**Background**

A cleaning contractor looks after office buildings and wants a self-driving dry vacuum sweeper for their corridors. It runs the machines with its own staff and pays for every repair. Staff start a machine on one floor, then push it by hand to the lift and the next floor. People walk past while it works.

**Goals**

- Clean 600 m² an hour in a clear corridor, up to the skirting board, for three hours on a charge.
- Hold 1.5 litres of dry dirt, and let it be removed without raising dust.
- Let staff change the main brush without tools while the machine stands on its wheels. Hand tools must do for other wear parts and the battery.
- Let one person push it, with hands 750 to 1,000 mm above the floor.

**Constraints**

- At most 650 mm wide, 800 mm long and 40 kg. It must turn round in a 1.2 m corridor.
- It climbs a 1:12 ramp, holds there with the power off, and crosses 10 mm thresholds.
- Contact across the front must stop it before anything stiff reaches a person. A stop control must be visible from all sides.
- The sides take a 100 N push. A drink spilled on top must not reach live parts.
- IEC 63327 applies.
- 200 machines a year. Unit cost below 4,500 euros, tooling below 30,000 euros in all.
- The maker is a mid-sized equipment firm with machining, fabrication and assembly shops. Regional suppliers offer castings, mouldings, extrusions, formed and printed plastics, rubber, coatings and circuit boards.

**Design reasoning**

## What the corridor asks of the machine

I work at the 40 kg limit. On a 1:12 ramp the weight pulls back with 40 × 9.81 × 0.083 = 33 N. For a shove over a threshold I allow 100 N at the handle. The same 100 N applies to the sides.

At 0.5 m/s, 600 m² an hour needs a swept width of 333 mm before overlap. A 340 mm roller leaves almost nothing for overlap and does not reach the wall, so a side brush must add width.

## Layout: what is weighed

Coordinates run from the centre line, from near the bumper's face rearward (y), and from the floor.

| Choice | Taken | Alternative | Why it loses |
|---|---|---|---|
| Steering | Two driven wheels, castors front and rear | One steered, driven wheel | Also needs two motors, and one tyre does all the braking |
| Axle | y = 410 | y = 490, more room ahead | The tyre would reach y = 565, where the body is under 170 mm in half width; the tyre's outer face is at 186 |
| Side structure | 3 mm steel cheeks | 30 mm aluminium profiles | They push the tyre out to 213; the body is at most 206 at the tyre's rear |
| Dirt | Closed paper bag | Bin with a filter | Tipping it raises dust |
| Covers | Vacuum formed | Injection moulded | Moulds for covers this size would use up the tooling budget |

The roller lies ahead of the wheels, the dust box above it, and the battery behind, between the cheeks. Turning about the axle, the bristle tips sweep a circle of about 0.95 m.

## Driving, holding and being pushed

Climbing takes 33 N, and at its motor's rated torque the roller drags with 11.5 N. That is 44.5 × 0.075 / 2 = 1.7 N m a wheel. Each gear motor gives 4.5 N m at 100 rpm, or 0.78 m/s on 150 mm wheels. Its 0.14 N m spring-applied brake holds 4.2 N m through the 30:1 gearhead. The ramp asks 1.2.

The gearhead's bearings carry the wheel on a 12 mm shaft. Its supplier must confirm their life.

The 50 mm rear castor rides on a sprung arm and can rise 17 mm, so the drive wheels keep their load on a threshold.

The handle is a 25 × 2 stainless tube. 100 N at the bar, 331 mm above the socket, gives 33,100 / 770 = 43 MPa; 304 yields at about 200. A held button in its head frees the brakes. For a flat battery they also need a mechanical release, held open from the handle; its room behind the motors has to be worked out.

## Getting dirt off the floor and into the bag

A 60 W motor drives the 80 mm roller through a 16:40 belt at 1200 rpm, which is 5 m/s at the tufts. The floor bends the bristles by 2 mm, so they touch over a stripe 2√(40² − 38²) = 25 mm wide. The roller deck swings on a pivot behind it. A height screw makes up for 3 mm of bristle wear.

One side brush works at the right front corner, driven by a 0.35 N m gear motor. Tilted 5°, it presses at its outer front and sweeps toward the roller. A second brush would add a motor, and the robot can follow walls on its right.

Air passes from the roller hood through a 50 mm bellows into the bag, then through a filter and a 100 W blower to a grille. The bag's section below the mouth of its fill tube is about 10,700 mm². Over 218 mm, less the tube, that is about 2.1 litres.

For a brush change, a thumb screw frees a door in the skirt and two thumb nuts free the idler cover. The roller then slides out to the right.

## Meeting people

The bumper travels 15 mm on two sprung rods. It needs about 10 N to start and 23 N at the end. A proximity switch at each rod trips within 1.5 mm, so 13.5 mm remain. The rubber strip is itself a safety edge and also reports hits on the flanks.

The brakes give 8.4 / 0.075 = 112 N, or 2.8 m/s² at 40 kg if the tyres grip. From 0.15 m/s, with 40 ms of delay, the robot needs 6 + 4 = 10 mm. From 0.5 m/s it needs about 65 mm. It therefore runs at 0.5 m/s only where the front sensors see bare floor, and slows to 0.15 m/s for anything else. People can still step in close, and down a 1:12 ramp the brakes leave only (112 − 33) / 40 = 2.0 m/s², so that the robot needs 20 + 63 = 83 mm: the bumper must travel at least 83 + 1.5 = 84.5 mm. That makes the robot about 770 mm long and its turning circle about 1.02 m, which both limits allow. The longer rods, guides and springs, and their room ahead of the roller, have to be worked out.

One contact of the stop button drops the motor relay, the other the brakes. To be seen from all sides, the button must move to the top of the handle head, which has to grow for it; the handle's connector needs more poles.

## Pieces and processes for 200 a year

Sheet metal, formed covers and prints need no costly moulds, and so serve the cost aim.

| Pieces | Material | Process | What it asks of the shape |
|---|---|---|---|
| Decks, cheeks, bulkhead, battery tray | Steel DC01, 2 and 3 mm | Laser cut, welded, powder coated; cheeks and tray bent | 20 mm tabs and slots locate the plates |
| Stays, shelf, lock keeper | Steel DC01, 3 mm | Laser cut, zinc plated; stays and shelf bent | Clinch nuts or tapped holes where a screw needs a thread |
| Shell, skirt, lid, band, trim | ABS, 3 mm walls | Vacuum formed, routed | Leaning walls, no undercuts |
| Latch plate, turret base, handle head, brush door | PA12 | Powder printed, painted | Bosses and undercuts are free |
| Drive plates, wheel hubs | Aluminium 6061-T6 | Milled, turned | Bores and faces from few set-ups |
| Bumper rods, roller shafts | Stainless 303 | Turned | Bar sizes |
| Bumper guides, rail posts | Acetal | Milled, turned | Plain sliding faces |
| Handle post, crossbar | Stainless 304 | Post bent, bar sawn; welded, polished | One bend |
| Tyres, keypad | Rubber, silicone | Pressed | Small, simple moulds |

Bought parts include motors, battery, blower, castors, bearings, belt, brushes, hinges, lock, scanner, camera and sensors.

## Power, boards and cables

The battery holds 25.6 × 30 = 768 Wh. Using 80% at an estimated average of 190 W gives 3.2 hours.

The power, controller and motor driver boards stand on the outside of the cheeks, which also take heat from the motor drivers. Formed covers roof them against spills, all but the rear 18 mm of the two wheel driver boards, and are open below and behind for air. The shell narrows there, so a printed gutter on each cheek, lower down, roofs those 18 mm with 5 mm to spare at each end, and lets a spill run off outward. Power runs mainly along the left cheek and signals along the right. The roller motor's leads have slack for the deck's swing. Leads to shell and handle part at four keyed connectors behind a cover in the tail.

## Assembly and service

The frame is welded and coated first. Castors, bumper guides, roller deck and drive modules follow, then dust box, blower, mast and boards. The lid, skirt and shell come next, then band, bumper, brushes and handle. The battery slides in from behind through the tail opening, which is closed by four screws. The side brush is held by two screws from below, so the machine must be raised to change it.

## Check against the brief

| Target | Verdict |
|---|---|
| 600 m²/h | Met once the longer bumper allows 0.5 m/s: 0.466 m × 0.5 m/s = 839 m²/h before overlap, and 600 with 133 mm of it |
| Up to the skirting | Met on the right only, if the robot steers close enough, which is to be tested; bristles reach about 24 mm past the bumper |
| 3 hours | To be tested; 3.2 h from the estimated load |
| 1.5 litres, no dust raised | Capacity met, about 2.1 litres; dust on removal to be tested |
| Main brush without tools | Met |
| Other wear parts and battery, hand tools | Met; the roller's pressed-on bearings are changed with their shafts |
| 650 × 800 mm | Met: about 570 over the bristles, about 700 long |
| 40 kg | Met by estimate, 35 kg; to be weighed |
| Turn in 1.2 m | Met: about 0.95 m |
| Pushed by one person, hands at 750 to 1,000 mm | Height met, bar at 879 mm; pushing missed with a flat battery, because the brakes then stay on. With them freed, the push must be worked out from the gearheads' drag and the wheel loads: a 10 mm edge asks 0.58 of the load on the drive wheels |
| 1:12 ramp | Met on torque, climbing and holding; tyre grip to be tested |
| 10 mm thresholds | To be tested; the belt guard clears the floor by 13.5 mm with a new roller, and by 10.5 mm with a worn one. The hood lip, and with it the end plates and the idler cover, sinks to 16 − 3 × 132 / 78 = 10.9 mm. Set 2 mm lower, guard and lip would strike at full wear, at 8.5 and 8.9 mm; the bearing housing's flange is only 44 mm across, to make room for the guard |
| Stop on contact | Met from 0.15 m/s if the tyres grip, which a brake test must show: down the ramp it takes 6 + 6 = 12 mm of the 13.5; missed from 0.5 m/s |
| Stop control visible | Missed: the turret hides it for about 20° each side of dead ahead |
| 100 N on the sides | To be tested; each side stay is braced to a cheek |
| Spills | To be tested; covers and gutters roof the whole of the boards on the cheeks. The 1.5 mm gap round the handle socket, and the socket's own slits and mouth, lie above the connectors and need seals, which aren't in the model yet |
| IEC 63327 | To be tested |
| Unit cost, tooling | Not costed; pieces, assembly and moulds have to be priced |

Two points stay open. One side brush means the robot must keep walls on its right; the buyer must say whether that will do, or a second brush has to go on the left. The crossbar lies about 210 mm ahead of the tail, so the attendant reaches over it; if the buyer's staff find that too far, the bar must move back. A person who steps in close ahead may be met at more than 0.15 m/s, and with so short a bumper travel I do not accept that.

The model that follows has neither the longer bumper travel, nor the mechanical brake release, nor the stop button on the handle head, nor the seals at the handle socket. I will not release it until all four are put right, the points left open above are settled and the tests passed.

design.py (build123d, millimetres) builds the pieces and their assembly, and ends with product, the parts list, where each made piece names the folder of its shop programs. Its other words: bodies: what moves as one, the first standing still; joins: how the copies of a body hold; joints: a tree, each at 0 in the pose drawn; stops: copies that meet at the end of a range; couples: gears, screws, belts and cables; rolls: how it runs on the floor; springs: their two ends; cables: drawn only; order: each copy with the way it comes from, and how far; show: about six seconds of the product at work; along: threaded on before the wire is fixed; slings: cloth or cord fast to two bodies; carries: the load of its use; yearly: how many are made in a year; spec: the ratings, loads, sizes and flows of such a product; drives: what moves each axis. Part 1 of 5:

FILE: design.py
"""Floor cleaning robot: a dry vacuum sweeper with a paper bag, one side brush, a scanner turret and a T-handle."""

import functools
import math

from build123d import *


# The bumper's face lies on y = BUMPER_Y and the robot drives toward -y; its left side is +x.
SIDES = (1, -1)
UP, DOWN, AFT, FORE, LEFT, RIGHT = (0, 0, 1), (0, 0, -1), (0, 1, 0), (0, -1, 0), (1, 0, 0), (-1, 0, 0)
STANDING, HANGING = (Align.CENTER, Align.CENTER, Align.MIN), (Align.CENTER, Align.CENTER, Align.MAX)
CLEAR = {3: 3.4, 4: 4.5, 5: 5.5, 6: 6.6, 8: 8.4}  # ISO 273 clearance holes
PITCH = {3: 0.5, 4: 0.7, 5: 0.8, 6: 1, 8: 1.25}
CLINCH = {3: 4.2, 4: 5.4, 5: 6.4, 6: 8.7}  # holes for self-clinching nuts
PLATE, SHEET, THIN = 3, 2, 1.5  # steel gauges
EDGE_BREAK = 0.3  # cut edges are tumbled, or on long plates chamfered by so much
TAB, TAB_PLAY, TAB_SHORT = 20, 0.2, 0.4  # tabs and slots locate the plates that are welded

# Skin. A plan is a chain of tangent arcs: front, corner, flank, hip, and a tail that closes it.
WALL, LAP = 3, 0.2
HULL_TURNS, DOME_TURNS = (7, 78, 20, 34, 41), (7, 79, 14, 29, 51)
HULL = ((20, 17, (1440, 82, 1000, 440), HULL_TURNS), (480, 47, (1070, 104, 330, 620), HULL_TURNS))  # z, front, radii
DOME = ((190, 42, (1190, 90, 520, 490), DOME_TURNS), (510, 59, (1173, 73, 490, 473), DOME_TURNS))
SPINE = ((0, 174), (86, 261), (176, 349), (260, 429), (310, 465), (370, 489), (440, 497), (520, 495), (600, 490))  # y, z of the top's middle line
LEDGE = ((0, 194), (30, 195), (55, 201), (85, 220), (115, 244), (180, 292), (250, 353), (320, 413), (400, 447), (480, 460), (720, 456))
CROWN, CROWN_SPAN, DOME_EDGE, DOME_FOOT, HULL_EDGE = 18, 260, 16, 3, 7
LID_PLAN, OPENING_PLAN = (41, (1195, 86, 408, 590), DOME_TURNS), (38, (1195, 88, 408, 590), DOME_TURNS)
SEAM_Y, SEAM_R, SEAM_GAP, OPENING_CORNER = 346, 500, 5, 6.5  # the lid's rear edge swings back into the gap
TRIM_SEAM, TRIM_LEAN, TRIM_FOOT = (118, 245), 35, 172  # y and z on the ledge, degrees from upright, lower edge
BAND_FOOT, BAND_TOP, BAND_END = 50, 189, 234
SKIRT_FOOT, WAIST = 30, 150
POD_X, POD_Y, POD_R, POD_TOP, SONAR_Z, SONAR_D = 226, 112, 30, 148, 132, 14
EYE_Z, EYE_D, EYES = 144, 8, ((-217, 50), (-150, 30), (0, 22), (150, 30), (217, 50))
EYE_DIP, EYE_SUNK = 10, 0.5  # tipped down from the wall, so that a 45 degree field meets the floor 260 ahead
SLOPE = Plane((0, *SPINE[1]), x_dir=LEFT, z_dir=(0, -1, 1))  # the lid's 45 degree face, from the latch plate's upper edge
RECESS_ENDS, RECESS_HALF, RECESS_DEPTH, RECESS_DIP = (-15, 232), (54, 41), 6.5, 4
LATCH_HALF, LATCH_BACK, LOCK_AT, LOCK_SEAT, LOCK_D, LOCK_FLAT, LOCK_GRIP, LOCK_DOOR = 58, 92, -21, -11.5, 16, 13.5, 30, 6
PULL_HALF, PULL_ENDS, PULL_LIP, PULL_DEEP, PULL_WALL, PULL_CORNER = 45, (-62, -5), -49.5, 21, 2, 6  # the recessed pull round the lock
CAM_L, CAM_PLAY = 30, 0.5
KEEPER_N = LOCK_SEAT - LOCK_GRIP + CAM_PLAY
HINGE, HINGE_X, LEAF_SLOPE, LEAF, LEAF_T, LEAF_BACK, LEAF_PITCH = (317, 446), 70, 34, 25, 6, 6.5, 30  # 50 x 50 torque hinges
LID_PAD = (108, 340, 455)  # inner, front and lower edge of the pads that meet the cheeks when the lid is open
LID_OPEN, RELIEF_AT, RELIEF_D, RELIEF_Z = 108.3, (160, 371), 25, (432, 472)  # the lid's rear corners swing through the reliefs

# Turret, control panel and handle
TURRET_Y, TURRET_R, TURRET_FLOOR, WINDOW_H, WINDOW_TOP_R, WINDOW_NECK_R, WINDOW_WALL = 433, 69, 507, 91, 52, 36, 2
SCANNER_W, SCANNER_Z, SCANNER_BODY, SCANNER_HEAD, SCANNER_D, CAP_D = 50, 566, 34, 22, 58, 85
BEACON_Z, BEACON_PITCH, CAMERA_Z, CAMERA_PITCH = 580, 40, 527, 20
PANEL_AT = (-100, 410)
PANEL_CORNERS, PANEL_BULGE = ((-50, -23), (30, -45), (29, 39), (9, 55)), (-24, 18)
KEYS, KEY_D, START_KEY, START_D = ((17, 4), (2, 9), (-13, 8), (-24, -7), (1, -7), (-13, -18)), 9, (11, 30), 20
DISPLAY_AT, DISPLAY, PANEL_POSTS, PANEL_BACK, PANEL_BOARD = (9, -26), (26, 12), ((-34, -17), (20, -13), (-5, 22)), 6, 14
POST_Y, POST_D, POST_WALL, POST_FOOT, POST_LEAN, POST_BEND = 549, 25, 2, 400, 28, 150
BAR, BAR_D, BAR_WALL, BAR_L, GRIP_D, GRIP_FROM, GRIP_TO = (482, 879), 22, 1.5, 210, 30, 20, 109
HEAD, HEAD_FOOT, HEAD_TOP, NECK = (39, 20), 26, 44, (19, 13)  # half axes, and heights above the crossbar
SOCKET_D, SOCKET_WALL, SOCKET_FOOT, SOCKET_TOP, HANDLE_BOLT_Z = 30, 2.2, 362, 548, 530  # the post has 0.6 of play
SOCKET_SLIT, SOCKET_LEAD, WASHER_T = (3, 60), 0.7, 1.6  # the bolt draws the slit mouth shut on the post; two washers under its head keep its tip off the dome nut's floor
RELEASE_Z, RELEASE_D, HEAD_ROOM = 22, 12, (22, 21)  # the brake release lies under the handler's thumb
STOP_Y, STOP_Z, STOP_W, STOP_FOOT, STOP_WAY_Z, STOP_SCREWS_Z = 612, 448, 40, 350, 385, (360, 438)  # the stop button faces up, behind the post

# Bumper
NOSE_R, NOSE_TURN, NOSE_CORNER, STRIP_END, CAP_L = 1500, 7, 100, 205, 29
BUMPER_Y, BUMPER_Z, STRIP, RAIL, BUMP = -3, 36, (13, 24), (8, 20), 15  # thickness and height of strip and rail; travel
LIP_Y = BUMPER_Y + BUMP + 1  # the band's lip stays behind the bumper's face
ROD_X, ROD_D, ROD_PLAY, ROD_COLLAR, SPOT_FACE, BUMP_STOP_AT, BUMP_STOP = 100, 8, 0.3, 11, 16, (165, 51), (16, 40)
GUIDE_Y, GUIDE_L, GUIDE_W, GUIDE_UNDER, GUIDE_SCREWS = 48, 26, 38, 10, (26, 14)
GUIDE_LAND, GUIDE_MOUTH = 5, (11, 8.2)  # the rod swings in the mouth when a corner is hit
SWITCH_UP, SWITCH_GAP, SWITCH_L, FLAG_W = 16.5, 0.8, 32, 20  # each 2 mm switch loses its flag after 1.2 to 1.5 of travel
RAIL_POST_AT, RAIL_POST_D, RAIL_POST_FOOT, EDGE_LEAD_X = (234, 165), 25, (40, 4), -72  # the posts back and carry the rail's arms
BUMPER_COIL = {"wire": 0.9, "outer": 14, "active_coils": 7, "free_length": 40}

# Frame
DECK_Z, DECK_INSET, FRONT_DECK_END, REAR_DECK_START, CHEEK_X = 70, 7, 331, 454, 132
DECK_TOP, CHEEK_OUT = DECK_Z + PLATE, CHEEK_X + PLATE
FLANGE_N, FLANGE_ENDS, FLANGE_TO, FLANGE_SCREW_X = -41, (-54, 262), 160, 151  # the cheeks' top flange, on the slope
BULKHEAD_Y, BULKHEAD_FOOT = HINGE[0] + LEAF_BACK, 250
BEAM, BEAM_Z = 20, 384  # a square tube stiffens the bulkhead under the hinges
TRAY_Z, BATTERY, BATTERY_Y, STRAP_Y, STRAP_X, STRAP_GAP = 118, (165, 214, 125), 440, 420, 100, 2
BATTERY_END, BATTERY_WAY, BATTERY_PLUG = BATTERY_Y + BATTERY[1] / 2, BATTERY[0] / 2 + 4, (45, 195)  # the battery slides out behind, under the mast
BATTERY_STOP, BATTERY_STOP_SCREWS = (36, 24, 30), (20, 15)  # width, foot and height; pitch, and distance from the battery
SHELF_Z, SHELF_Y, SHELF_SCREWS, SHELF_DROP = 360, 386, (412, 436), 12
SPAN = CHEEK_X - 0.25  # half width of what slides in between the coated cheeks
MAST_Y, MAST_HALF, MAST_DEEP, MAST_Z, MAST_TOP = POST_Y - SOCKET_D / 2, 40, 34, 248, 440
MAST_BOLT_X, MAST_BOLTS_Z, BOLT_SLACK = 24, (260, 282), 7.5  # the hole of an M6 bolt across a weldment
MAST_FOOT, LEG_X, BRACE_Y, BRACE_TAB = (120, 292), 103, (438, 476), 457  # the mast stands on a portal, which a plate braces to the cheeks
MAST_SOCKETS, FOOT_SOCKETS, CONNECTOR_D = {"Switch": (18, 314), "Handle": (-18, 314)}, {"Turret": (-56, 266), "Power": (56, 266)}, 16  # x, z
KEEPER_ENDS, KEEPER_SCREWS = (-52, -5), (-42, -16)
STAYS = {"Side": (240, 310), "Hip": (130, 575)}  # where each pair of cover stays meets the wall
STAY_SCREWS, STAY_FOOT, STAY_PITCH, STAY_GAP = (-35, 15), 20, 16, 0.55  # up the wall from the waist; in from the wall; along it; for its curve
STAY_W, STRUT_Y, STRUT_Z, STRUT_W, STRUT_DROP = 30, 335, 180, 24, 14  # each side stay runs on as a strut to the cheek
BOSSES, BOSS, BOSS_HOLE = ((55, 20), (-55, 20), (250, 195), (-250, 195)), (24, 25, 16), 16
CLIFFS, CLIFF_PITCH = {"nose": (0, 37, 0), "left": (195, 80, 0), "right": (-210, 187, 90), "tail": (0, 658, 0)}, 36  # ahead of the front castor and behind the rear one; ahead and outboard of each tyre
RIB_X, RIB_ENDS, RIB_H, RIB_TABS = 60, (470, 645), 18, (490, 625)  # under the rear deck

# Wheels and castors
AXLE_Y, WHEEL_D, WHEEL_W, RIM_D, WEB, AXLE_D, KEY = 410, 150, 40, 132, 16, 12, (4, 12)
AXLE_Z = WHEEL_D / 2
GEARHEAD_D, GEARHEAD_L, DRIVE_MOTOR_L, BRAKE_L, ENCODER_L, GEARHEAD_PILOT, GEARHEAD_PCD = 52, 56, 50, 14, 10, 32, 40
DRIVE_PLATE, DRIVE_PLATE_T, DRIVE_BOLTS, WHEEL_OFF = 78, 6, 60, 12
CASTOR_PLATE, CASTOR_HOLES, FRONT_CASTOR_Y, REAR_CASTOR_Y = 60, 48, 103, 600
LARGE_CASTOR, SMALL_CASTOR = (75, 25, 100, 24), (50, 20, 73, 23)  # wheel, its width, height and trail: front and rear
CASTOR_WELL, BRIDGE = 100, (116, 70)
CARRIER_PIVOT, CARRIER_WEB, CARRIER_EYE, CARRIER_SWING = (503, 97), (556, 638), 11, 8  # the rear castor rides on a trailing arm, and rises 17
CARRIER_BRACKET = 60  # half width
PILLAR_X, PILLAR_Y, PILLAR_D, CASTOR_SPRING = 46, 574, 12, 34
CASTOR_COIL = {"wire": 1.8, "outer": 23, "active_coils": 5, "free_length": 49}

# Brushes
BRUSH_AT, BRUSH_R, BRUSH_TILT, BRUSH_BEND, BRUSH_SCREWS, HUB_FOOT = (-205, 82), 92, 5, 40, 26, 38
BRUSH_YAW, BRUSH_PRESS = -25, 6  # it dips toward the outer front, where the floor bends its bristles up by so much
SPUR_OFF, SPUR_PCD = 7, 31
ROLLER_Y, ROLLER_D, ROLLER_L, ROLLER_CORE, ROLLER_HEX, JOURNAL = 265, 80, 340, 40, 14, 12  # it slides out to the right, behind the bumper and under the deck
ROLLER_PRESS, ROLLER_WEAR = 2, 3  # the floor bends the bristles by so much, over a stripe 25 wide; the height screw makes up for so much wear
ROLLER_Z = ROLLER_D / 2 - ROLLER_PRESS
DOG_TIPS, DOG_PLAY, CORE_CUP = (142, 154), (0.2, 0.5), (32, 6)  # the driven socket is the deeper, so that the brush goes in one way only; play across and along
HOOD_X, HOOD_FRONT, HOOD_BACK, HOOD_FOOT, HOOD_TOP, HOOD_CHAMFER, DUCT_Y = 172, 211, 309, 16, 84, 18, 243  # with a worn brush the front lip is 10.9 above the floor
HOOD_TUBE, HOOD_TUBE_D = (197, 44), 16  # ties the end plates against twisting
HATCH_HALF, HATCH_TOP, HATCH_STUDS, HATCH_EAR = 38.5, 67, (-45, 51), 7  # the way out in the idler plate; studs from the roller's axis
FLAP_SCREWS, FLAP_Z, FLAP_H, FLAP_SLOT = (-150, -50, 50, 150), (30, 22), 28, 6  # the front flap hangs 9 above the floor, and 4 with a worn brush
SIDE_FLAP_TOP = 30
BEARING, BEARING_X, HOUSING_PILOT, HOUSING_D, HOUSING_PCD, HOUSING_FLANGE, HOUSING_L, HOUSING_NOSE = (12, 24, 10), 171.5, 30, 44, 37, 4, 13, 6  # 3901, two rows
CIRCLIP = (25.2, 1.2, 1.3)  # DIN 472 for a 24 bore: groove diameter, thickness and groove width
BELT_PITCH, BELT_W, BELT_X, TEETH, BELT_CENTRES, BELT_RISE, SHAFT_END = 3, 9, 193, (16, 40), 107.4, 35, 208  # HTD 3M, 300 long
ROLLER_MOTOR = (ROLLER_Y - BELT_CENTRES * math.cos(math.radians(BELT_RISE)), ROLLER_Z + BELT_CENTRES * math.sin(math.radians(BELT_RISE)))
NEMA_17 = 31
GUARD_RADII, GUARD_DEEP, GUARD_DRAFT, GUARD_POSTS = (23, 28), 35, 4, ((-50, 0), (-78, 0))  # with a worn brush it is 10.5 above the floor
PIVOT, PIVOT_D, BUSH_D, FLOAT = (343, 52), 10, 12, 15
ARM_X, HOOD_BAY = CHEEK_X - 1.8, (HOOD_TUBE[0] - 19, HOOD_BACK + 6)
LUG_W, LUG_LAP, HEIGHT_AT, HEIGHT_L = 24, 30, (-207, 256), 35  # the height screw stands on the deck, behind the brush door
LUG_SCREWS = [(8 - HOOD_X, HEIGHT_AT[1] + s * LUG_W / 4) for s in SIDES]
DOOR_T, DOOR_ENDS, DOOR_SCREW = 2.3, (293, 350), (27, -55)  # the door's rear edge above and below the deck; its screw, ahead of the stay and from the waist

# Air path
DUCT_D, BOX_HALF, BOX_ENDS, BOX_FLOOR, BOX_BRIM, BOX_SCREWS, GASKET_T, COVER_GAP, COVER_T = 50, 124, (12, 246), 186, 16, (12, 246), 4, 3, 4
BOX_MID = sum(BOX_ENDS) / 2
RIM = SLOPE.offset(FLANGE_N + WALL)
BOX_BACK = RIM.from_local_coords((0, BOX_ENDS[1], 0)).Y
FAN_Z, FAN_D, FAN_PCD, BUFFER, STUB = 302, 100, 124, 15, 14
FAN_Y = BULKHEAD_Y + PLATE + BUFFER
FILTER, BAG_BACK, FILL_TUBE = (104, 24), 4, (56, 32, 118)  # the bag's fill tube ends above the dirt
GRID, GRID_CELLS, GRID_BAR, GRID_GAP = (216, 81), (12, 4), 3, 9  # holds the bag off the filter
SILENCER_D, SILENCER_L, EXHAUST_ENDS, EXHAUST_WALL, EXHAUST_SCREWS = 104, 68, (406, 465), 2, ((42, 415), (42, 448))
VENT_AT, VENT_D, VENT_PITCH, HOSE_ENDS = (-128, 514), 60, 80, (-86, -20)
SERVICE_Z, SERVICE_NECK, SERVICE_LAP = (TRAY_Z - 6, 258, 330), 45, 18  # the tail opens for the battery and the plugs: foot, shoulder and top; half width at the top
TAIL, SERVICE_BOSS = Plane((0, 564, 0), x_dir=RIGHT, z_dir=AFT), (14, 8)  # the service cover ends at this plane

# Boards
PCB, STANDOFF, BOARD_EDGE = 1.6, 10, 5
LARGE_BOARD, DRIVER_BOARD, BEACON_BOARD = (120, 84), (70, 56), (54, 20)
LARGE_BOARD_AT, WHEEL_DRIVER_AT, ROLLER_DRIVER_AT = (335, 296), (385, 212), (222, 222)  # y, z on a cheek
POWER_WING = 40  # the power board is so much longer, for the stop and brake circuits
DRIVER_CHIP, HEAT_BLOCK = (-8, 0), (25, 8)  # a block and a pad lead each driver's heat into the cheek
DIODE_AT, DIODE_BLOCK = (38.5, -29), 12  # and a narrower pair that of the charge diode
SHIELD_DEEP, SHIELD_DRAFT, SHIELD_TOP, SHIELD_BEVEL, SHIELD_BACK, SHIELD_EAR = 50, 3, 343, 376, 402, 15  # the boards' covers are open below and behind, for air and cables
SHIELDS = {1: (180, 170, 200), -1: (220, 245, 248)}  # by side: front wall, and where it is trimmed in front and below; the left one covers the roller's driver too
SHIELD_SCREWS = [(y, SHIELD_TOP + 8) for y in (315, 378)]
GUTTER_AT, GUTTER = (411, 253), (28, 40)  # its screw's y, z on a cheek; width and reach: it roofs the end of a wheel driver's board, behind the cover
COMPUTER, COMPUTER_AT, COMPUTER_PITCH = (100, 84, 34), (-30, 434), 112
WAYS, WAY_D = ((428, 272), (322, 215), CARRIER_PIVOT, (425, 310), (297, 206)), 20  # cable ways through each cheek
DECK_WAY = (76, 94)
CLIPS = ((1, 450, 178, -27), (-1, 450, 178, 207), (-1, 229, 268, 143), (-1, 171, 224, 143), (1, 150, 189, 200))  # side, y, z, turn
CLIP_EYE, CLIP_SCREW = (23, 47), 9
POWER_PLUGS = {"battery": (50, -18), "switch": (47, 18), "charge": (26, -34), "stop": (-68, 34), "release": (-83, 34), "blower": (12, 34), "computer": (-20, 34),
               "link": (-52, 0), "left": (12, -34), "right": (-2, -34), "roller": (-16, -34), "brush": (-40, -34), "left brake": (-66, -34), "right brake": (-81, -34)}
CONTROLLER_PLUGS = {"link": (35, -35), "roller": (9, -35), "left": (-13, -35), "right": (-36, -35), "head": (-53, 18), "tail": (-53, 0), "band": (-53, -18),
                    "computer": (-38, 35), "beacon": (-23, 35), "panel": (-5, 35), "lid": (20, 35), "left bump": (36, 35),
                    "right bump": (53, 18), "left cliff": (53, 0), "right cliff": (53, -18), "edge": (38, 9), "nose cliff": (38, -7)}
DRIVER_PLUGS = {"supply": (-17, 21), "signal": (12, 22), "phases": (-16, -21), "feedback": (13, -22)}
PANEL_PLUG, BEACON_PLUG = (44, 12), (0, -5)


def sin(degrees):
    return math.sin(math.radians(degrees))


def cos(degrees):
    return math.cos(math.radians(degrees))


def tan(degrees):
    return math.tan(math.radians(degrees))


def at(origin, z_dir=UP, x_dir=None):
    return Plane(origin, x_dir=x_dir, z_dir=z_dir).location


def ring(d, count, start=0):
    return [(d / 2 * cos(start + 360 * k / count), d / 2 * sin(start + 360 * k / count)) for k in range(count)]


def square(x, y=None):
    return [(i * x / 2, j * (y or x) / 2) for i in SIDES for j in SIDES]


def board_holes(size):
    return square(size[0] - 2 * BOARD_EDGE, size[1] - 2 * BOARD_EDGE)


def sloped(along, above):
    """y and z of a point given on the lid's slope."""
    point = SLOPE.from_local_coords((0, along, above))
    return point.Y, point.Z


def slab(x=(-400, 400), y=(-100, 800), z=(0, 1000)):
    return Solid.make_box(x[1] - x[0], y[1] - y[0], z[1] - z[0], Plane((x[0], y[0], z[0])))


def outline(points, radius=0):
    """A face on XY through (x, y) or (x, y, corner radius)."""
    area = sum(a[0] * b[1] - a[1] * b[0] for a, b in zip(points, [*points[1:], points[0]]))
    face = Face(Wire.make_polygon([p[:2] for p in (points if area > 0 else points[::-1])]))
    for x, y, *own in points:
        if r := own[0] if own else radius:
            face = face.fillet_2d(r, [face.vertices().sort_by_distance((x, y, 0))[0]])
    return face


def bent(points, t):
    """The section of a bent sheet that lies left of a polyline; the inside radius is one thickness."""
    ways = [(Vector(b) - Vector(a)).normalized() for a, b in zip(points, points[1:])]
    near, far = [], []
    for point, u, v in zip(points, [ways[0], *ways], [*ways, ways[-1]]):
        turn, across = u.cross(v).Z, Vector(point) + Vector(UP).cross(u + v) * (t / (1 + u.dot(v)))
        radii = (0, 0) if abs(turn) < 1e-6 else (2 * t, t) if turn > 0 else (t, 2 * t)
        near.append((*point, radii[0]))
        far.append((across.X, across.Y, radii[1]))
    return outline(near + far[::-1])


def turned(*points):
    """A solid of revolution about z through (r, z) or (r, z, corner radius)."""
    return Solid.revolve(Plane.XZ * outline(points), 360, Axis.Z)


# ---------------------------------------------------------------- the skin


def plan(front, radii, turns, inset=0.0, z=0.0):
    x, y, heading, arcs = 0.0, front + inset, 0, []
    for r, turn in zip([*(r - inset for r in radii), None], turns):
        r = r or x / sin(heading)
        cx, cy = x - r * sin(heading), y + r * cos(heading)
        arcs.append([(cx + r * sin(heading + turn * k), cy - r * cos(heading + turn * k)) for k in (0, 0.5, 1)])
        (x, y), heading = arcs[-1][2], heading + turn
    arcs += [[(-x, y) for x, y in arc[::-1]] for arc in arcs[::-1]]
    return Wire([Edge.make_three_point_arc(*((x, y, z) for x, y in arc)) for arc in arcs])


def hull_plan(z, inset):
    (z0, front0, radii0, turns), (z1, front1, radii1, _) = HULL
    front, *radii = [a + (b - a) * (z - z0) / (z1 - z0) for a, b in zip((front0, *radii0), (front1, *radii1))]
    return Face(plan(front, radii, turns, inset))


def nose(inset, end):
    """The bumper's line, from its right end round the front to its left end."""
    cx, cy, r = (NOSE_R - NOSE_CORNER) * sin(NOSE_TURN), NOSE_R - (NOSE_R - NOSE_CORNER) * cos(NOSE_TURN), NOSE_CORNER - inset
    left = [(cx + r * sin(a), cy - r * cos(a)) for a in (NOSE_TURN, 45, 90)]
    right = [(-x, y) for x, y in left[::-1]]
    arcs = [Edge.make_three_point_arc(*points) for points in (right, (right[2], (0, inset), left[0]), left)]
    return Pos(0, BUMPER_Y) * Wire([Edge.make_line((-cx - r, end - BUMPER_Y), right[0]), *arcs, Edge.make_line(left[2], (cx + r, end - BUMPER_Y))])


def lip(end):
    inset = STRIP[0] - 1
    return Pos(0, LIP_Y - BUMPER_Y - inset) * Face(nose(inset, end).close())


def under(points, inset, x):
    """The outline of what lies below a side profile."""
    line = Edge.make_spline([Vector(x, y, z) for y, z in points])
    line = Edge.make_spline([line @ (k / 24) + (line % (k / 24)).cross(Vector(LEFT)) * inset for k in range(25)], parameters=list(range(25)))
    a, b = line @ 0, line @ 1
    return Wire([line, *Wire.make_polygon([b, (x, b.Y, 0), (x, a.Y, 0), a], close=False).edges()])


def softened(body, radius):
    """The body with the edge of its top rounded."""
    top = max(body.faces().filter_by(GeomType.PLANE, reverse=True), key=lambda face: face.area * face.normal_at().Z)
    return body.fillet(radius, top.edges())


def seated(body, inset):
    """The body with a fillet round the dome's foot."""
    top = max((face for face in body.faces() if face.inner_wires()), key=lambda face: face.outer_wire().length)
    return body.solid().fillet(DOME_FOOT + inset, top.inner_wires()[0].edges())


@functools.cache
def walls(rows, inset):
    return Solid.make_loft([plan(front, radii, turns, inset, z) for z, front, radii, turns in rows], ruled=True)


@functools.cache
def ledge(inset):
    return Solid.extrude(Face(under(LEDGE, inset, -300)), (600, 0, 0))


@functools.cache
def hull(inset):
    return softened((walls(HULL, inset) & ledge(inset)).solid(), HULL_EDGE - inset)


@functools.cache
def dome(inset):
    roof = Solid.make_loft([under(SPINE, inset + CROWN * k * k, CROWN_SPAN * k) for k in (-1, 0, 1)])
    return softened((walls(DOME, inset) & roof).solid(), DOME_EDGE - inset)


@functools.cache
def lid_form(inset):
    """The dome with its long recess, standing on the ledge."""
    floor = Plane(SLOPE.location * Pos(0, 0, -RECESS_DEPTH) * Rot(-RECESS_DIP, 0, 0)).offset(-inset)
    sections = []
    for rise, side, front, rear in ((0, 0, 0, 0), (30, 17, 20, 32)):
        side, grow = side + 0.58 * inset, 0.48 * inset
        half = [(RECESS_HALF[0] + side, RECESS_ENDS[0] - front - grow), (RECESS_HALF[1] + side, RECESS_ENDS[1] + rear + grow)]
        sections.append(floor.offset(rise) * outline(half + [(-x, y) for x, y in half[::-1]], 8 + side).outer_wire())
    recess = Solid.make_loft(sections, ruled=True)
    recess = recess.fillet(3 + inset, recess.faces().filter_by(floor).sort_by(SortBy.AREA)[0].edges())
    body = (dome(inset) - recess).solid()
    mouth = next(face for face in body.faces() if face.inner_wires()).inner_wires()[0]
    return seated(body.fillet(6 - inset, mouth.edges()) + ledge(inset), inset)


@functools.cache
def shell_form(inset):
    return seated(hull(inset) + dome(inset), inset)


@functools.cache
def band_form(inset):
    """The hull's lower front with a sonar pod on each side."""
    pod = Solid.make_cone(POD_R + 1 - inset, POD_R - 4 - inset, 180, Plane((POD_X, POD_Y, 20), x_dir=RIGHT))
    pod = pod.split(Plane((POD_X + POD_R - 2, POD_Y, POD_TOP), z_dir=(sin(55), 0, cos(55))).offset(-inset), Keep.BOTTOM)
    pod = pod.fillet(6 - inset, [e for e in pod.edges() if e.geom_type not in (GeomType.LINE, GeomType.CIRCLE)]) & slab(x=(POD_X + 2, 300))
    return walls(HULL, inset - WALL - LAP) + pod + pod.mirror(Plane.YZ)


def lid_outline(shape, seam, corner):
    face = (Face(plan(*shape)) & Face.make_rect(600, 2 * (seam + 60))) - Pos(0, seam + SEAM_R) * Face(Wire.make_circle(SEAM_R))
    return face.face().fillet_2d(corner, face.vertices().group_by(Axis.Y)[-1])


def opening():
    return lid_outline(OPENING_PLAN, SEAM_Y + SEAM_GAP, OPENING_CORNER)


def lid_edge():
    return lid_outline(LID_PLAN, SEAM_Y, OPENING_CORNER)


def latch_notch(play=0):
    return outline([(-LATCH_HALF + play, 0), (LATCH_HALF - play, 0), *((s * (LATCH_HALF - play), LATCH_BACK - play, 5.5 - play) for s in SIDES)])


def trim_seam(gap):
    return Plane((0, *TRIM_SEAM), z_dir=(0, cos(TRIM_LEAN), sin(TRIM_LEAN))).offset(gap)


@functools.cache
def on_wall(x, y, z):
    """The hull's tangent plane at height z, where it is seen from the middle toward x, y; its y runs up the wall."""
    point, normal = max(walls(HULL, 0).find_intersection_points(Axis((0, 300, z), (x, y - 300, 0))), key=lambda hit: hit[0].dot(Vector(x, y - 300)))
    return Plane(point, x_dir=Vector(UP).cross(normal), z_dir=normal)


@functools.cache
def on_top(x, y):
    point, normal = max(dome(0).find_intersection_points(Axis((x, y, 0), UP)), key=lambda hit: hit[0].Z)
    return Plane(point, x_dir=Vector(AFT).cross(normal), z_dir=normal)


def on_deck(wall):
    """Where a tangent plane of the wall meets the deck: x points outward."""
    foot = wall.origin + wall.y_dir * ((DECK_TOP - wall.origin.Z) / wall.y_dir.Z)
    return at(foot, UP, (wall.z_dir.X, wall.z_dir.Y, 0))


def lean(wall):
    return math.degrees(math.asin(wall.z_dir.Z))


def panel_outline(inset):
    a, b, c, d = PANEL_CORNERS
    face = Face(Wire([*Wire.make_polygon([a, b, c, d], close=False).edges(), Edge.make_three_point_arc(d, PANEL_BULGE, a)]))
    face = Face(face.outer_wire().offset_2d(-inset, Kind.INTERSECTION)) if inset else face
    return face.fillet_2d(3.5, face.vertices())


PANEL = on_top(*PANEL_AT)
TURRET_SCREWS = [on_top(s * x, TURRET_Y + y) for x, y in ((44, -12), (26, 42)) for s in SIDES]
EYE_PLANES = [Plane(on_wall(x, y, EYE_Z).location * Rot(EYE_DIP, 0, 0)) for x, y in EYES]
SONARS = [at((s * (POD_X + POD_R - 2), POD_Y, SONAR_Z), (s, 0, 0)) for s in SIDES]
STAY_WALLS = {name: [on_wall(s * x, y, WAIST) for s in SIDES] for name, (x, y) in STAYS.items()}
SKIRT_SCREWS, SHELL_SCREWS = ([wall.location * Pos(0, up) for pair in STAY_WALLS.values() for wall in pair] for up in STAY_SCREWS)
STAY_FEET = [on_deck(wall) * Pos(-STAY_FOOT, s * STAY_PITCH / 2) for pair in STAY_WALLS.values() for wall in pair for s in SIDES]
BOSS_WALLS = [on_wall(x, y, DECK_TOP) for x, y in BOSSES]
STOP_BUTTON, STOP_WAY, STOP_SCREWS = Plane((0, STOP_Y, STOP_Z)), on_wall(0, 700, STOP_WAY_Z), [on_wall(0, 700, z) for z in STOP_SCREWS_Z]
MAIN_SWITCH, CHARGE_SOCKET, VENT = on_wall(128, 505, 310), on_wall(100, 512, 395), on_wall(*VENT_AT, FAN_Z)
REAR_FITTINGS = ((MAIN_SWITCH, 20.2), (CHARGE_SOCKET, 12.2), (STOP_WAY, 22))
VENT_SCREWS = [VENT.location * Pos(0, s * VENT_PITCH / 2) for s in SIDES]
SERVICE_SCREWS = [on_wall(s * x, y, z).location for x, y, z in ((97, 595, 180), (42, 597, 339)) for s in SIDES]
DOOR_KNOB = STAY_WALLS["Side"][1].location * Pos(DOOR_SCREW)
SHELL_HOLES = (*REAR_FITTINGS, *((place, 5) for place in SHELL_SCREWS), *((place, 4) for place in (*TURRET_SCREWS, *VENT_SCREWS, *SERVICE_SCREWS, *STOP_SCREWS)))
SHELL_PORTS = ((VENT, VENT_D),)
CAP_NOTCH = (STRIP_END + CAP_L + BUMP + 12, BAND_FOOT + 2)  # in the skirt: rear edge and top
PATCH_T = 2.5


def service_outline(foot=SERVICE_Z[0]):
    half = [(BATTERY_WAY, foot), (BATTERY_WAY, SERVICE_Z[1], 30), (SERVICE_NECK, SERVICE_Z[2], 12)]
    return outline(half + [(-x, *rest) for x, *rest in half[::-1]])


def service_way():
    """The opening in the tail, straight from behind."""
    return Solid.extrude(Plane.XZ.offset(-MAST_Y) * service_outline(), (0, 200, 0))


def door_way(play):
    """The skirt's right end, where the roller brush comes out."""
    (upper, lower), step = (end - play for end in DOOR_ENDS), DECK_TOP - play
    return Solid.extrude(Plane.YZ * outline([(0, 0), (lower, 0), (lower, step), (upper, step), (upper, WAIST), (0, WAIST)]), (-300, 0, 0))


def make_shell():
    with BuildPart() as shell:
        add(shell_form(0))
        add(shell_form(WALL), mode=Mode.SUBTRACT)
        split(bisect_by=Plane.XY.offset(WAIST))
        extrude(opening(), 600, dir=UP, mode=Mode.SUBTRACT)
        split(bisect_by=trim_seam(1))
        extrude(Pos(*PANEL_AT, 470) * panel_outline(3), 40, dir=UP, mode=Mode.SUBTRACT)
        for y, d in ((POST_Y, SOCKET_D + 3), (TURRET_Y, 30)):  # handle socket; turret cables
            with Locations((0, y, 445)):
                Cylinder(d / 2, 70, align=STANDING, mode=Mode.SUBTRACT)
        with Locations(*((s * RELIEF_AT[0], RELIEF_AT[1], RELIEF_Z[0]) for s in SIDES)):
            Cylinder(RELIEF_D / 2, RELIEF_Z[1] - RELIEF_Z[0], align=STANDING, mode=Mode.SUBTRACT)
        add(service_way(), mode=Mode.SUBTRACT)
        for place, d in (*SHELL_HOLES, *SHELL_PORTS):
            with Locations(place):
                Cylinder(d / 2, 4 * WALL + d / 2, mode=Mode.SUBTRACT)
    return shell.part


def patch(wall, face, outer, inner):
    """The part of the hull between two insets that lies behind a face drawn on a tangent plane."""
    return (Solid.extrude(wall.offset(10) * face, wall.z_dir * -65) & walls(HULL, outer)) - walls(HULL, inner)


def service_edge():
    half, foot, top = BATTERY_WAY + SERVICE_LAP, SERVICE_Z[0] - SERVICE_LAP, SERVICE_Z[2] + SERVICE_LAP
    return outline([(-half, foot, SERVICE_LAP), (half, foot, SERVICE_LAP), (half, top), (-half, top)])


def service_vents():
    """They air the boards and the computer."""
    return [Pos(0, SERVICE_Z[1] + 10 * k) * SlotOverall(56, 5).face() for k in range(-3, 3)]


def make_service_cover():
    vents = service_vents()
    with BuildPart() as cover:
        add(TAIL.to_local_coords(walls(HULL, -PATCH_T)))
        extrude(service_edge(), 200, mode=Mode.INTERSECT)
        add(TAIL.to_local_coords(walls(HULL, -0.05)), mode=Mode.SUBTRACT)
        extrude(vents, 100, both=True, mode=Mode.SUBTRACT)
        with Locations(*(TAIL.location.inverse() * screw for screw in SERVICE_SCREWS)):
            Hole(2.25, 5)
    return cover.part


def make_service_boss():
    return make_tube(SERVICE_BOSS[0], 2.8, SERVICE_BOSS[1])


def make_stop_housing():
    r, floor = STOP_W / 2, STOP_WAY_Z - 13

    def tongue(half, z):
        return Pos(0, STOP_Y, z) * outline([(-half, -60), (half, -60), (half, half, half - 0.5), (-half, half, half - 0.5)])

    with BuildPart() as housing:
        extrude(tongue(r, STOP_FOOT), STOP_Z - STOP_FOOT)
        fillet(housing.faces().sort_by(Axis.Z)[-1].edges(), 2)
        split(bisect_by=Plane((0, STOP_Y + r, floor - WALL), z_dir=(0, -1, 1)))
        with BuildPart(mode=Mode.SUBTRACT):
            extrude(tongue(r - WALL, floor), STOP_Z - WALL - floor)
            add(slab((-5, 5), (0, STOP_Y - 14), (STOP_SCREWS_Z[1] - 5, STOP_Z)), mode=Mode.SUBTRACT)  # boss of the upper screw
        add(walls(HULL, -0.1), mode=Mode.SUBTRACT)
        with Locations(STOP_BUTTON):
            Hole(22.3 / 2, WALL)  # IEC 60947-5-1
        with Locations(*STOP_SCREWS):
            Hole(1.4, 13)
    return housing.part


def vent_flange():
    return Face(Wire([Edge.make_ellipse(VENT_PITCH / 2 + 7, VENT_D / 2 + 6)])).rotate(Axis.Z, 90)


def make_vent_grille():
    with BuildPart() as grille:
        add(patch(VENT, vent_flange(), -PATCH_T, -0.05))
        with BuildSketch(VENT):
            for y in range(-24, 25, 6):
                with Locations((0, y)):
                    SlotOverall(2 * math.sqrt((VENT_D / 2) ** 2 - y * y), 4.2)
        extrude(amount=6, both=True, mode=Mode.SUBTRACT)
        with Locations(*VENT_SCREWS):
            Hole(2, 5)
    return grille.part


def make_lid():
    with BuildPart() as lid:
        add(lid_form(0))
        extrude(lid_edge() - latch_notch(), 600, dir=UP, mode=Mode.INTERSECT)
        add(lid_form(WALL), mode=Mode.SUBTRACT)
    return lid.part


def make_front_trim():
    with BuildPart() as trim:
        add(hull(0))
        split(bisect_by=Plane.XY.offset(TRIM_FOOT))
        split(bisect_by=trim_seam(-1), keep=Keep.BOTTOM)
        add(hull(WALL), mode=Mode.SUBTRACT)
        extrude(opening(), 600, dir=UP, mode=Mode.SUBTRACT)
    return trim.part


def make_front_band():
    with BuildPart() as band:
        add(band_form(0))
        extrude(Pos(0, 0, BAND_FOOT) * lip(300), WALL, dir=UP)
        add(slab(y=(0, BAND_END), z=(BAND_FOOT, BAND_TOP)), mode=Mode.INTERSECT)
        add(band_form(WALL), mode=Mode.SUBTRACT)
        with Locations(*EYE_PLANES):
            Cylinder(EYE_D / 2, 4 * WALL, mode=Mode.SUBTRACT)
        with Locations(*SONARS):
            Cylinder(SONAR_D / 2, 4 * WALL, mode=Mode.SUBTRACT)
    return band.part


def make_rear_skirt():
    with BuildPart() as skirt:
        add(walls(HULL, 0))
        add(slab(y=(BAND_END - 8, 800), z=(SKIRT_FOOT, WAIST - 1)), mode=Mode.INTERSECT)
        add(walls(HULL, WALL), mode=Mode.SUBTRACT)
        add(slab(y=(0, CAP_NOTCH[0]), z=(0, CAP_NOTCH[1])), mode=Mode.SUBTRACT)  # the bumper's ends swing under here
        add([service_way(), door_way(0)], mode=Mode.SUBTRACT)
        with Locations(*SKIRT_SCREWS):
            Cylinder(2.5, 4 * WALL, mode=Mode.SUBTRACT)
    return skirt.part


def make_brush_door():
    with BuildPart() as door:
        add(walls(HULL, 0) & door_way(1))
        add(slab(y=(BAND_END + 1, 800), z=(SKIRT_FOOT, WAIST - 1)), mode=Mode.INTERSECT)
        add(walls(HULL, DOOR_T), mode=Mode.SUBTRACT)
        add(slab(y=(0, CAP_NOTCH[0]), z=(0, CAP_NOTCH[1])), mode=Mode.SUBTRACT)
        for z, end in ((DECK_TOP + 0.3, DOOR_ENDS[0] - 4), (DECK_Z - 2.3, FRONT_DECK_END)):  # two ribs take the deck's edge between them
            add((slab((-300, 0), (BAND_END + 4, end), (z, z + 2)) & walls(HULL, 1)) - walls(HULL, DECK_INSET + 5))
        with Locations(DOOR_KNOB * Pos(0, 0, -WALL - STAY_GAP)):  # a boss stands on the stay's ear
            Cylinder(7, WALL + STAY_GAP, align=STANDING)
        with Locations(DOOR_KNOB):
            Hole(2.5, 2 * WALL)
    return door.part


def make_band_boss():
    deep, wide, high = BOSS
    with BuildPart() as boss:
        extrude(Plane.XZ * outline([(0, 0), (-high * tan(lean(BOSS_WALLS[0])), high), (-deep, high), (-deep, 0)]), wide / 2, both=True)
        with Locations((-BOSS_HOLE, 0, high)):
            Hole(2.5)  # M4 heat-set insert
    return boss.part


def pull_room(grow):
    """The recess of the pull: flat round the lock, and scooped out below it."""
    low, high, seat, deep = PULL_ENDS[0] - grow, PULL_ENDS[1] + grow, LOCK_SEAT - grow, -PULL_DEEP - grow
    edge = LOCK_AT - 13 + 0.4 * grow
    side = outline([(high, 10), (high, seat, 3 + grow), (edge, seat), (edge - seat + deep, deep, 6 + grow), (low, deep, 5 + grow), (low, 10)])
    half = PULL_HALF + grow
    rounded = Solid.extrude(Pos(0, 0, deep - 1) * outline([(-half, low - 10), (half, low - 10), (half, high, PULL_CORNER + grow), (-half, high, PULL_CORNER + grow)]), (0, 0, 50))
    return SLOPE * (Solid.extrude(Plane.YZ.offset(-half) * side, (2 * half, 0, 0)) & rounded)


def make_latch_plate():
    lock = SLOPE.location * Pos(0, LOCK_AT, LOCK_SEAT)
    with BuildPart() as plate:
        add(dome(-1))
        extrude(Pos(0, 0, 198) * latch_notch(0.4), 100, dir=UP, mode=Mode.INTERSECT)
        split(bisect_by=Plane(SLOPE.origin, z_dir=SLOPE.y_dir), keep=Keep.BOTTOM)
        add(dome(WALL + 0.1) & slab(x=(-LATCH_HALF - 12, LATCH_HALF + 12), y=(0, 70), z=(202, 300)))  # glue flange under the lid
        add(dome(6.5), mode=Mode.SUBTRACT)
        add(pull_room(PULL_WALL) & dome(1))
        add(pull_room(0) - (SLOPE * slab(y=(-100, PULL_LIP), z=(-4.5, 20))), mode=Mode.SUBTRACT)  # the fingers hook under the lip
        panel = outline([(s * PULL_HALF, y) for s, y in ((-1, PULL_ENDS[0]), (1, PULL_ENDS[0]), (1, PULL_LIP + 8), (-1, PULL_LIP + 8))], 6)
        add(Solid.extrude(SLOPE.offset(-8) * panel, SLOPE.z_dir * 15) - dome(-0.3), mode=Mode.SUBTRACT)
        with Locations(SLOPE.location * Pos(0, PULL_LIP, -2.6) * Rot(0, 90, 0)):  # the lip's bead
            Cylinder(2.6, 2 * PULL_HALF + 2)
        with Locations(*(lock * Pos(s * 40, 0, -1) for s in SIDES)):  # feet that rest on the keeper
            Cylinder(4, LOCK_SEAT - KEEPER_N - PLATE - 1, align=HANGING)
        with Locations(lock):
            Cylinder(12, LOCK_DOOR, align=HANGING)
        with BuildSketch(lock):  # double-D hole of a 16 mm cam lock
            Circle(LOCK_D / 2 + 0.15)
            Rectangle(LOCK_FLAT + 0.3, 2 * LOCK_D, mode=Mode.INTERSECT)
        extrude(amount=10, both=True, mode=Mode.SUBTRACT)
    return plate.part


HINGE_LEAF = at((0, *HINGE), (0, sin(LEAF_SLOPE), -cos(LEAF_SLOPE)), LEFT)  # the lid's leaves: y runs down the lid, z into the robot
LEAF_HOLES = [(s * HINGE_X + k * LEAF_PITCH / 2, LEAF_PITCH / 2) for s in SIDES for k in SIDES]


def make_hinge_bar():
    with BuildPart() as bar:
        with BuildSketch(HINGE_LEAF * Pos(0, 0, -LEAF_BACK)):
            with Locations(*((s * HINGE_X, LEAF_PITCH / 2) for s in SIDES)):
                RectangleRounded(2 * LEAF, 2 * LEAF - LEAF_PITCH, 3)
            with Locations((0, LEAF / 2)):
                Rectangle(2 * HINGE_X, 5)
        extrude(amount=-20)
        add(dome(WALL + 0.1), mode=Mode.INTERSECT)
        with Locations(*(HINGE_LEAF * Pos(x, y, -LEAF_BACK) for x, y in LEAF_HOLES)):
            Hole(3, 20)  # M5 heat-set inserts
    return bar.part


@functools.cache
def make_left_lid_pad():
    x, y, z = LID_PAD
    with BuildPart() as pad:
        add(dome(WALL + 0.1) & slab((x, 200), (y, 400), (z, 500)))
        extrude(lid_outline(LID_PLAN, SEAM_Y - 1, OPENING_CORNER), 600, dir=UP, mode=Mode.INTERSECT)
        add(dome(6.5), mode=Mode.SUBTRACT)
    return pad.part


def make_right_lid_pad():
    with BuildPart() as pad:
        mirror(make_left_lid_pad(), Plane.YZ)
    return pad.part


# ---------------------------------------------------------------- turret, control panel and handle

WINDOW_LEAN = math.degrees(math.atan((TURRET_R - WINDOW_TOP_R) / WINDOW_H))
WINDOW_SCREWS = [Rot(0, 0, a) * at((TURRET_R - 7 * tan(WINDOW_LEAN), 0, 7), (cos(WINDOW_LEAN), 0, sin(WINDOW_LEAN))) for a in (20, 130)]
TURRET = Pos(0, TURRET_Y, TURRET_FLOOR)
UPRIGHT_Y, UPRIGHT_WAY_Z = -SCANNER_W / 2 - PLATE, 553
UPRIGHT_SCREWS = [(s * 24, -10) for s in SIDES]


def window_form(inset, below=0):
    side, top = inset / cos(WINDOW_LEAN), WINDOW_H - inset
    return turned((0, -below), (TURRET_R - side + below * tan(WINDOW_LEAN), -below), (WINDOW_TOP_R - 0.83 * inset, top, 4.5 - inset),
                  (WINDOW_NECK_R - 0.83 * inset, top + 2, 1 + inset), (WINDOW_NECK_R - 3 - inset, WINDOW_H + 14), (0, WINDOW_H + 14))


def make_turret_window():
    with BuildPart() as window:
        add(window_form(0, -LAP))
        split(bisect_by=Plane.XY.offset(WINDOW_H + 4.5), keep=Keep.BOTTOM)
        add(window_form(WINDOW_WALL), mode=Mode.SUBTRACT)
        with Locations(*WINDOW_SCREWS):
            Cylinder(2, 8, mode=Mode.SUBTRACT)
    return window.part


def make_turret_base():
    with BuildPart() as base:
        with Locations(TURRET):
            Cylinder(TURRET_R, 30, align=HANGING)
        with BuildSketch(Plane.XY.offset(TURRET_FLOOR - WINDOW_WALL)):
            with Locations((0, TURRET_Y)):
                Circle(TURRET_R - WINDOW_WALL)
            with Locations(*((top.origin.X, top.origin.Y) for top in TURRET_SCREWS), *((x, TURRET_Y + y) for x, y in UPRIGHT_SCREWS)):
                Circle(4.5, mode=Mode.SUBTRACT)
        extrude(amount=-30, mode=Mode.SUBTRACT)
        add(dome(-0.05), mode=Mode.SUBTRACT)
        with BuildPart() as spigot:  # centres the window and takes its screws
            with Locations(TURRET):
                add(turned((TURRET_R - 6, 0), (TURRET_R, 0), (TURRET_R, 4), (TURRET_R - 6, 4)))
            with Locations(*(TURRET * Pos(screw.position.X, screw.position.Y) for screw in WINDOW_SCREWS)):
                Cylinder(13, 13, align=STANDING)
            add(TURRET * window_form(WINDOW_WALL + 0.2, 5), mode=Mode.INTERSECT)
        with Locations(TURRET):
            Hole(15, 30)
            with Locations(*UPRIGHT_SCREWS):
                Hole(1.4, 20)
        with Locations(*(TURRET * screw for screw in WINDOW_SCREWS), *TURRET_SCREWS):
            Hole(1.4, 15)
    return base.part


def make_turret_upright():
    face = Plane.XZ.offset(-UPRIGHT_Y)
    with BuildPart() as upright:
        extrude(Plane.YZ * bent([(UPRIGHT_Y, BEACON_Z + 8 - TURRET_FLOOR), (UPRIGHT_Y, 0), (-2, 0)], PLATE), 31, both=True)
        Hole(17, 5)
        with Locations(*UPRIGHT_SCREWS):
            Hole(2, 5)
        with Locations(face):
            with Locations(*((s * pitch / 2, z - TURRET_FLOOR) for pitch, z in ((BEACON_PITCH, BEACON_Z), (CAMERA_PITCH, CAMERA_Z)) for s in SIDES)):
                Hole(CLEAR[3] / 2, 5)
            with Locations((0, UPRIGHT_WAY_Z - TURRET_FLOOR)):
                Hole(WAY_D / 2, 5)
    return upright.part


CAP_SEAT, CAP_EDGE, CAP_H = 2, 5, 10


def make_scanner_cap():
    r, bore = CAP_D / 2, SCANNER_D / 2 + 0.2
    with BuildPart() as cap:
        with BuildSketch(Plane.XZ) as section:
            with BuildLine():
                Polyline((0, CAP_H), (0, CAP_H - 3), (bore - 6, CAP_EDGE), (bore - 5, CAP_SEAT), (bore, CAP_SEAT), (bore + 0.3, 0), (r - 2, 0), (r, CAP_EDGE))
                TangentArc((0, CAP_H), (r, CAP_EDGE), tangent=(1, 0))
            make_face()
            fillet(section.vertices().sort_by(Axis.X)[-1], 1.5)
        revolve(axis=Axis.Z)
    return cap.part


def make_control_panel():
    with BuildPart() as panel:
        extrude(Pos(*PANEL_AT, 470) * panel_outline(0), 40, dir=UP)
        add(dome(-0.1), mode=Mode.SUBTRACT)
        extrude(Pos(*PANEL_AT, 470) * panel_outline(3.4), 40, dir=UP)  # plug, through the shell
        add(dome(-1.3), mode=Mode.INTERSECT)
        split(bisect_by=PANEL.offset(-PANEL_BACK))
        with BuildSketch(PANEL.offset(-PANEL_BOARD)):
            with Locations(*PANEL_POSTS):
                Circle(3.2)
                Circle(1.15, mode=Mode.SUBTRACT)
        extrude(amount=PANEL_BOARD - PANEL_BACK)
        with Locations(*(PANEL.location * Pos(x, y, -PANEL_BACK) for x, y in PANEL_POSTS)):
            Hole(1.15, 1.5)
        with BuildSketch(PANEL):
            with Locations(*KEYS):
                Circle(KEY_D / 2 + 0.4)
            with Locations(START_KEY):
                Circle(START_D / 2 + 0.4)
            with Locations(DISPLAY_AT):
                RectangleRounded(DISPLAY[0] + 0.2, DISPLAY[1] + 0.2, 2.1)
        extrude(amount=PANEL_BACK + 1, both=True, mode=Mode.SUBTRACT)
    return panel.part


def make_display_window():
    with BuildPart() as pane:
        with BuildSketch():
            RectangleRounded(*DISPLAY, 2)
        extrude(amount=COVER_T)
    return pane.part


MAT_T, KEY_H = 1.2, 8.5

def make_keypad():
    with BuildPart() as keypad:
        with BuildSketch():
            add(panel_outline(4))
            with Locations(*PANEL_POSTS):  # stretched over the panel's posts
                Circle(3.05, mode=Mode.SUBTRACT)
            with Locations((DISPLAY_AT[0] + 6, DISPLAY_AT[1] - 8)):
                RectangleRounded(DISPLAY[0] + 14, DISPLAY[1] + 18, 2, mode=Mode.SUBTRACT)
        extrude(amount=-MAT_T)
        for places, d in ((KEYS, KEY_D), ([START_KEY], START_D)):
            with Locations(*places):
                add(turned((0, -2.5), (1.5, -2.5), (1.8, 0), (d / 2, 0), (d / 2 - 0.2, KEY_H, 1), (0, KEY_H)))
                add(turned((1.9, -MAT_T), (d / 2 - 1, -MAT_T), (d / 2 - 1.3, 4), (2.1, 4)), mode=Mode.SUBTRACT)
    return keypad.part


POST_WAY = Vector(0, -sin(POST_LEAN), cos(POST_LEAN))
POST_KNEE = BAR[1] - (POST_Y - BAR[0]) / tan(POST_LEAN) - POST_FOOT
POST_TOP = Vector(0, BAR[0] - POST_Y, BAR[1] - POST_FOOT)
POST_SHORT = 4  # the coped end stops this far from the crossbar's axis
HEAD_SCREWS = [at((s * 14, BAR_D / 2 * cos(25), BAR_D / 2 * sin(25)), (0, cos(25), sin(25))) for s in SIDES]
HEAD_EYE = at((0, -16, 21), FORE, LEFT)
RELEASE_SWITCH, RELEASE_GRIP = at((0, HEAD[1] + 0.5, RELEASE_Z), AFT, RIGHT), HEAD[1] + 2 - HEAD_ROOM[1] / 2


def make_handle_post():
    end = POST_TOP - POST_WAY * POST_SHORT
    with BuildPart() as post:
        with BuildLine(Plane.YZ):
            FilletPolyline((0, 0), (0, POST_KNEE), (end.Y, end.Z), radius=POST_BEND)
        with BuildSketch():
            Circle(POST_D / 2)
            Circle(POST_D / 2 - POST_WALL, mode=Mode.SUBTRACT)
        sweep()
        with Locations(at(POST_TOP, LEFT)):
            Hole(BAR_D / 2, POST_D)
        with Locations(at((0, 0, HANDLE_BOLT_Z - POST_FOOT), RIGHT)):
            Hole(CLEAR[6] / 2, POST_D)
    return post.part


def make_crossbar():
    with BuildPart() as bar:
        with BuildSketch(Plane.YZ):
            Circle(BAR_D / 2)
            Circle(BAR_D / 2 - BAR_WALL, mode=Mode.SUBTRACT)
        extrude(amount=BAR_L / 2, both=True)
        with Locations(at((0, 0, 0), POST_WAY)):
            Hole(4, BAR_D)  # cable way
        with Locations(*HEAD_SCREWS):
            Hole(1.4, 4)
    return bar.part


def head_cuts(drop):
    """The head's top falls toward the handler, and its front is bevelled."""
    return [Plane((0, -5, HEAD_TOP), z_dir=(0, sin(4), cos(4))).offset(-drop), Plane((0, -HEAD[1], HEAD_TOP - 8), z_dir=(0, -sin(52), cos(52))).offset(-drop)]


def make_handle_head():
    with BuildPart() as head:
        for z, (a, b) in ((8, NECK), (HEAD_FOOT, (HEAD[0] - 11, HEAD[1] - 2))):
            with BuildSketch(Plane.XY.offset(z)):
                RectangleRounded(2 * a, 2 * b, 9)
        loft()
        with BuildSketch(Plane.XY.offset(HEAD_FOOT)):
            Ellipse(*HEAD)
        extrude(amount=HEAD_TOP)
        for plane in head_cuts(0):
            split(bisect_by=plane, keep=Keep.BOTTOM)
        with Locations(Rot(25, 0, 0) * Pos(0, BAR_D / 2 - 1, 2)):  # tail behind the crossbar
            Box(2 * NECK[0], 8, 16)
        with Locations(RELEASE_SWITCH):
            Cylinder(RELEASE_D / 2 + 2, RELEASE_GRIP, align=HANGING)
        Cylinder(BAR_D / 2, BAR_L, rotation=(0, 90, 0), mode=Mode.SUBTRACT)
        with Locations(at(POST_WAY * (0.5 - POST_SHORT), POST_WAY, LEFT)):
            Box(20, 40, 10, align=HANGING, mode=Mode.SUBTRACT)
        with BuildSketch(Plane.XY.offset(HEAD_FOOT + 5)):
            Ellipse(HEAD[0] - 3, HEAD[1] - 1.8)
        extrude(amount=HEAD_TOP, mode=Mode.SUBTRACT)
        with Locations((0, -1.5, 14)):  # sensor room
            Box(*HEAD_ROOM, HEAD_TOP, align=STANDING, mode=Mode.SUBTRACT)
        with Locations((0, -2, 8)):
            Hole(5, 7)
        with Locations(HEAD_EYE):
            Hole(EYE_D / 2, 6)
        with Locations(RELEASE_SWITCH):
            Hole(RELEASE_D / 2 + 0.15, RELEASE_GRIP)
        with Locations(*(screw * Pos(0, 0, 4) for screw in HEAD_SCREWS)):
            CounterBoreHole(1.9, 3.6, 1, 5)
    return head.part


def make_head_cap():
    with BuildPart() as cap:
        with BuildSketch(Plane.XY.offset(HEAD_FOOT + 5)):
            Ellipse(HEAD[0] - 3.2, HEAD[1] - 2)
        extrude(amount=HEAD_TOP)
        for plane in head_cuts(0.4):
            split(bisect_by=plane, keep=Keep.BOTTOM)
        with BuildSketch(Plane.XY.offset(HEAD_FOOT + 5)):
            Ellipse(HEAD[0] - 6, HEAD[1] - 4.5)
        extrude(amount=7, mode=Mode.SUBTRACT)
    return cap.part


def make_handle_socket():
    length = SOCKET_TOP - SOCKET_FOOT
    with BuildPart() as socket:
        add(make_tube(SOCKET_D, SOCKET_D - 2 * SOCKET_WALL, length))
        chamfer(socket.faces().sort_by(Axis.Z)[-1].inner_wires()[0].edges(), SOCKET_LEAD)
        with Locations(at((0, 0, HANDLE_BOLT_Z - SOCKET_FOOT), RIGHT)):
            Hole(CLEAR[6] / 2, SOCKET_D)
        with BuildSketch(Plane.XZ):
            with Locations((0, length)):
                SlotOverall(2 * SOCKET_SLIT[1], SOCKET_SLIT[0], rotation=90)
        extrude(amount=SOCKET_D, both=True, mode=Mode.SUBTRACT)
    return socket.part


# ---------------------------------------------------------------- bumper

RAIL_MID = STRIP[0] + RAIL[0] / 2
RAIL_END = STRIP_END + 16
RAIL_X = (nose(RAIL_MID, RAIL_END) @ 1).X


def make_bumper_strip():
    path = nose(STRIP[0], STRIP_END)
    with BuildPart() as strip:
        with BuildSketch(Plane(path @ 0, x_dir=RIGHT, z_dir=AFT)):
            add(outline([(0, -STRIP[1] / 2), (STRIP[0], -STRIP[1] / 2, 7), (STRIP[0], STRIP[1] / 2, 7), (0, STRIP[1] / 2)]))
            offset(amount=-2.5, mode=Mode.SUBTRACT)
        sweep(path=path)
    return strip.part


def bow(x, inset):
    return BUMPER_Y + NOSE_R - math.sqrt((NOSE_R - inset) ** 2 - x * x)


RAIL_FACE = bow(ROD_X, STRIP[0]) + 0.3
ROD_SEAT = round(bow(ROD_X - SPOT_FACE / 2, STRIP[0] + RAIL[0]) - 0.3, 1)  # rod and spring stand square on a spot face
EDGE_LEAD = at((EDGE_LEAD_X, bow(EDGE_LEAD_X, STRIP[0]), 0), FORE)


def make_bumper_spring():
    return make_tube(BUMPER_COIL["outer"], BUMPER_COIL["outer"] - 2 * BUMPER_COIL["wire"], GUIDE_Y - ROD_SEAT)


def make_bumper_rail():
    path = nose(RAIL_MID, RAIL_END)
    with BuildPart() as rail:
        with BuildSketch(Plane(path @ 0, x_dir=RIGHT, z_dir=AFT)):
            Rectangle(*RAIL)
        sweep(path=path)
        with Locations(*(at((s * ROD_X, RAIL_FACE, 0), FORE, (s, 0, 0)) for s in SIDES)):
            add(turned((0, -10), (CLEAR[4] / 2, -10), (CLEAR[4] / 2, -2.25), (5.5, 1), (0, 1)), mode=Mode.SUBTRACT)  # ISO 10642 M4
        with Locations(*(at((s * ROD_X, ROD_SEAT, 0), AFT) for s in SIDES)):
            Cylinder(SPOT_FACE / 2, 5, align=STANDING, mode=Mode.SUBTRACT)
        with Locations(EDGE_LEAD):
            Hole(2.5, 12)
    return rail.part


def make_bumper_end():
    out, back = RAIL_MID + 1, -RAIL[0] / 2 - 1.5
    with BuildPart() as end:
        extrude(outline([(back, 0), (out, 0), (out, CAP_L, out), (back, CAP_L)]), STRIP[1] / 2 + 1, both=True)
        fillet([e for e in end.edges() if abs(e.center().Z) > 1 and e.center().X > -3 and e.center().Y > 1], 6)
        Box(RAIL[0] + 0.2, 2 * (RAIL_END - STRIP_END) + 1, RAIL[1] + 0.2, mode=Mode.SUBTRACT)
    return end.part


def bumper_rod_profile():
    shoulder, end = GUIDE_Y - BUMP - ROD_SEAT, GUIDE_Y + GUIDE_L - ROD_SEAT
    r, collar = (ROD_D - ROD_PLAY) / 2, ROD_COLLAR / 2
    return [(collar - 0.5, 0), (collar, 0.5), (collar, shoulder), (r, shoulder), (r, end - 0.5), (r - 0.5, end)]
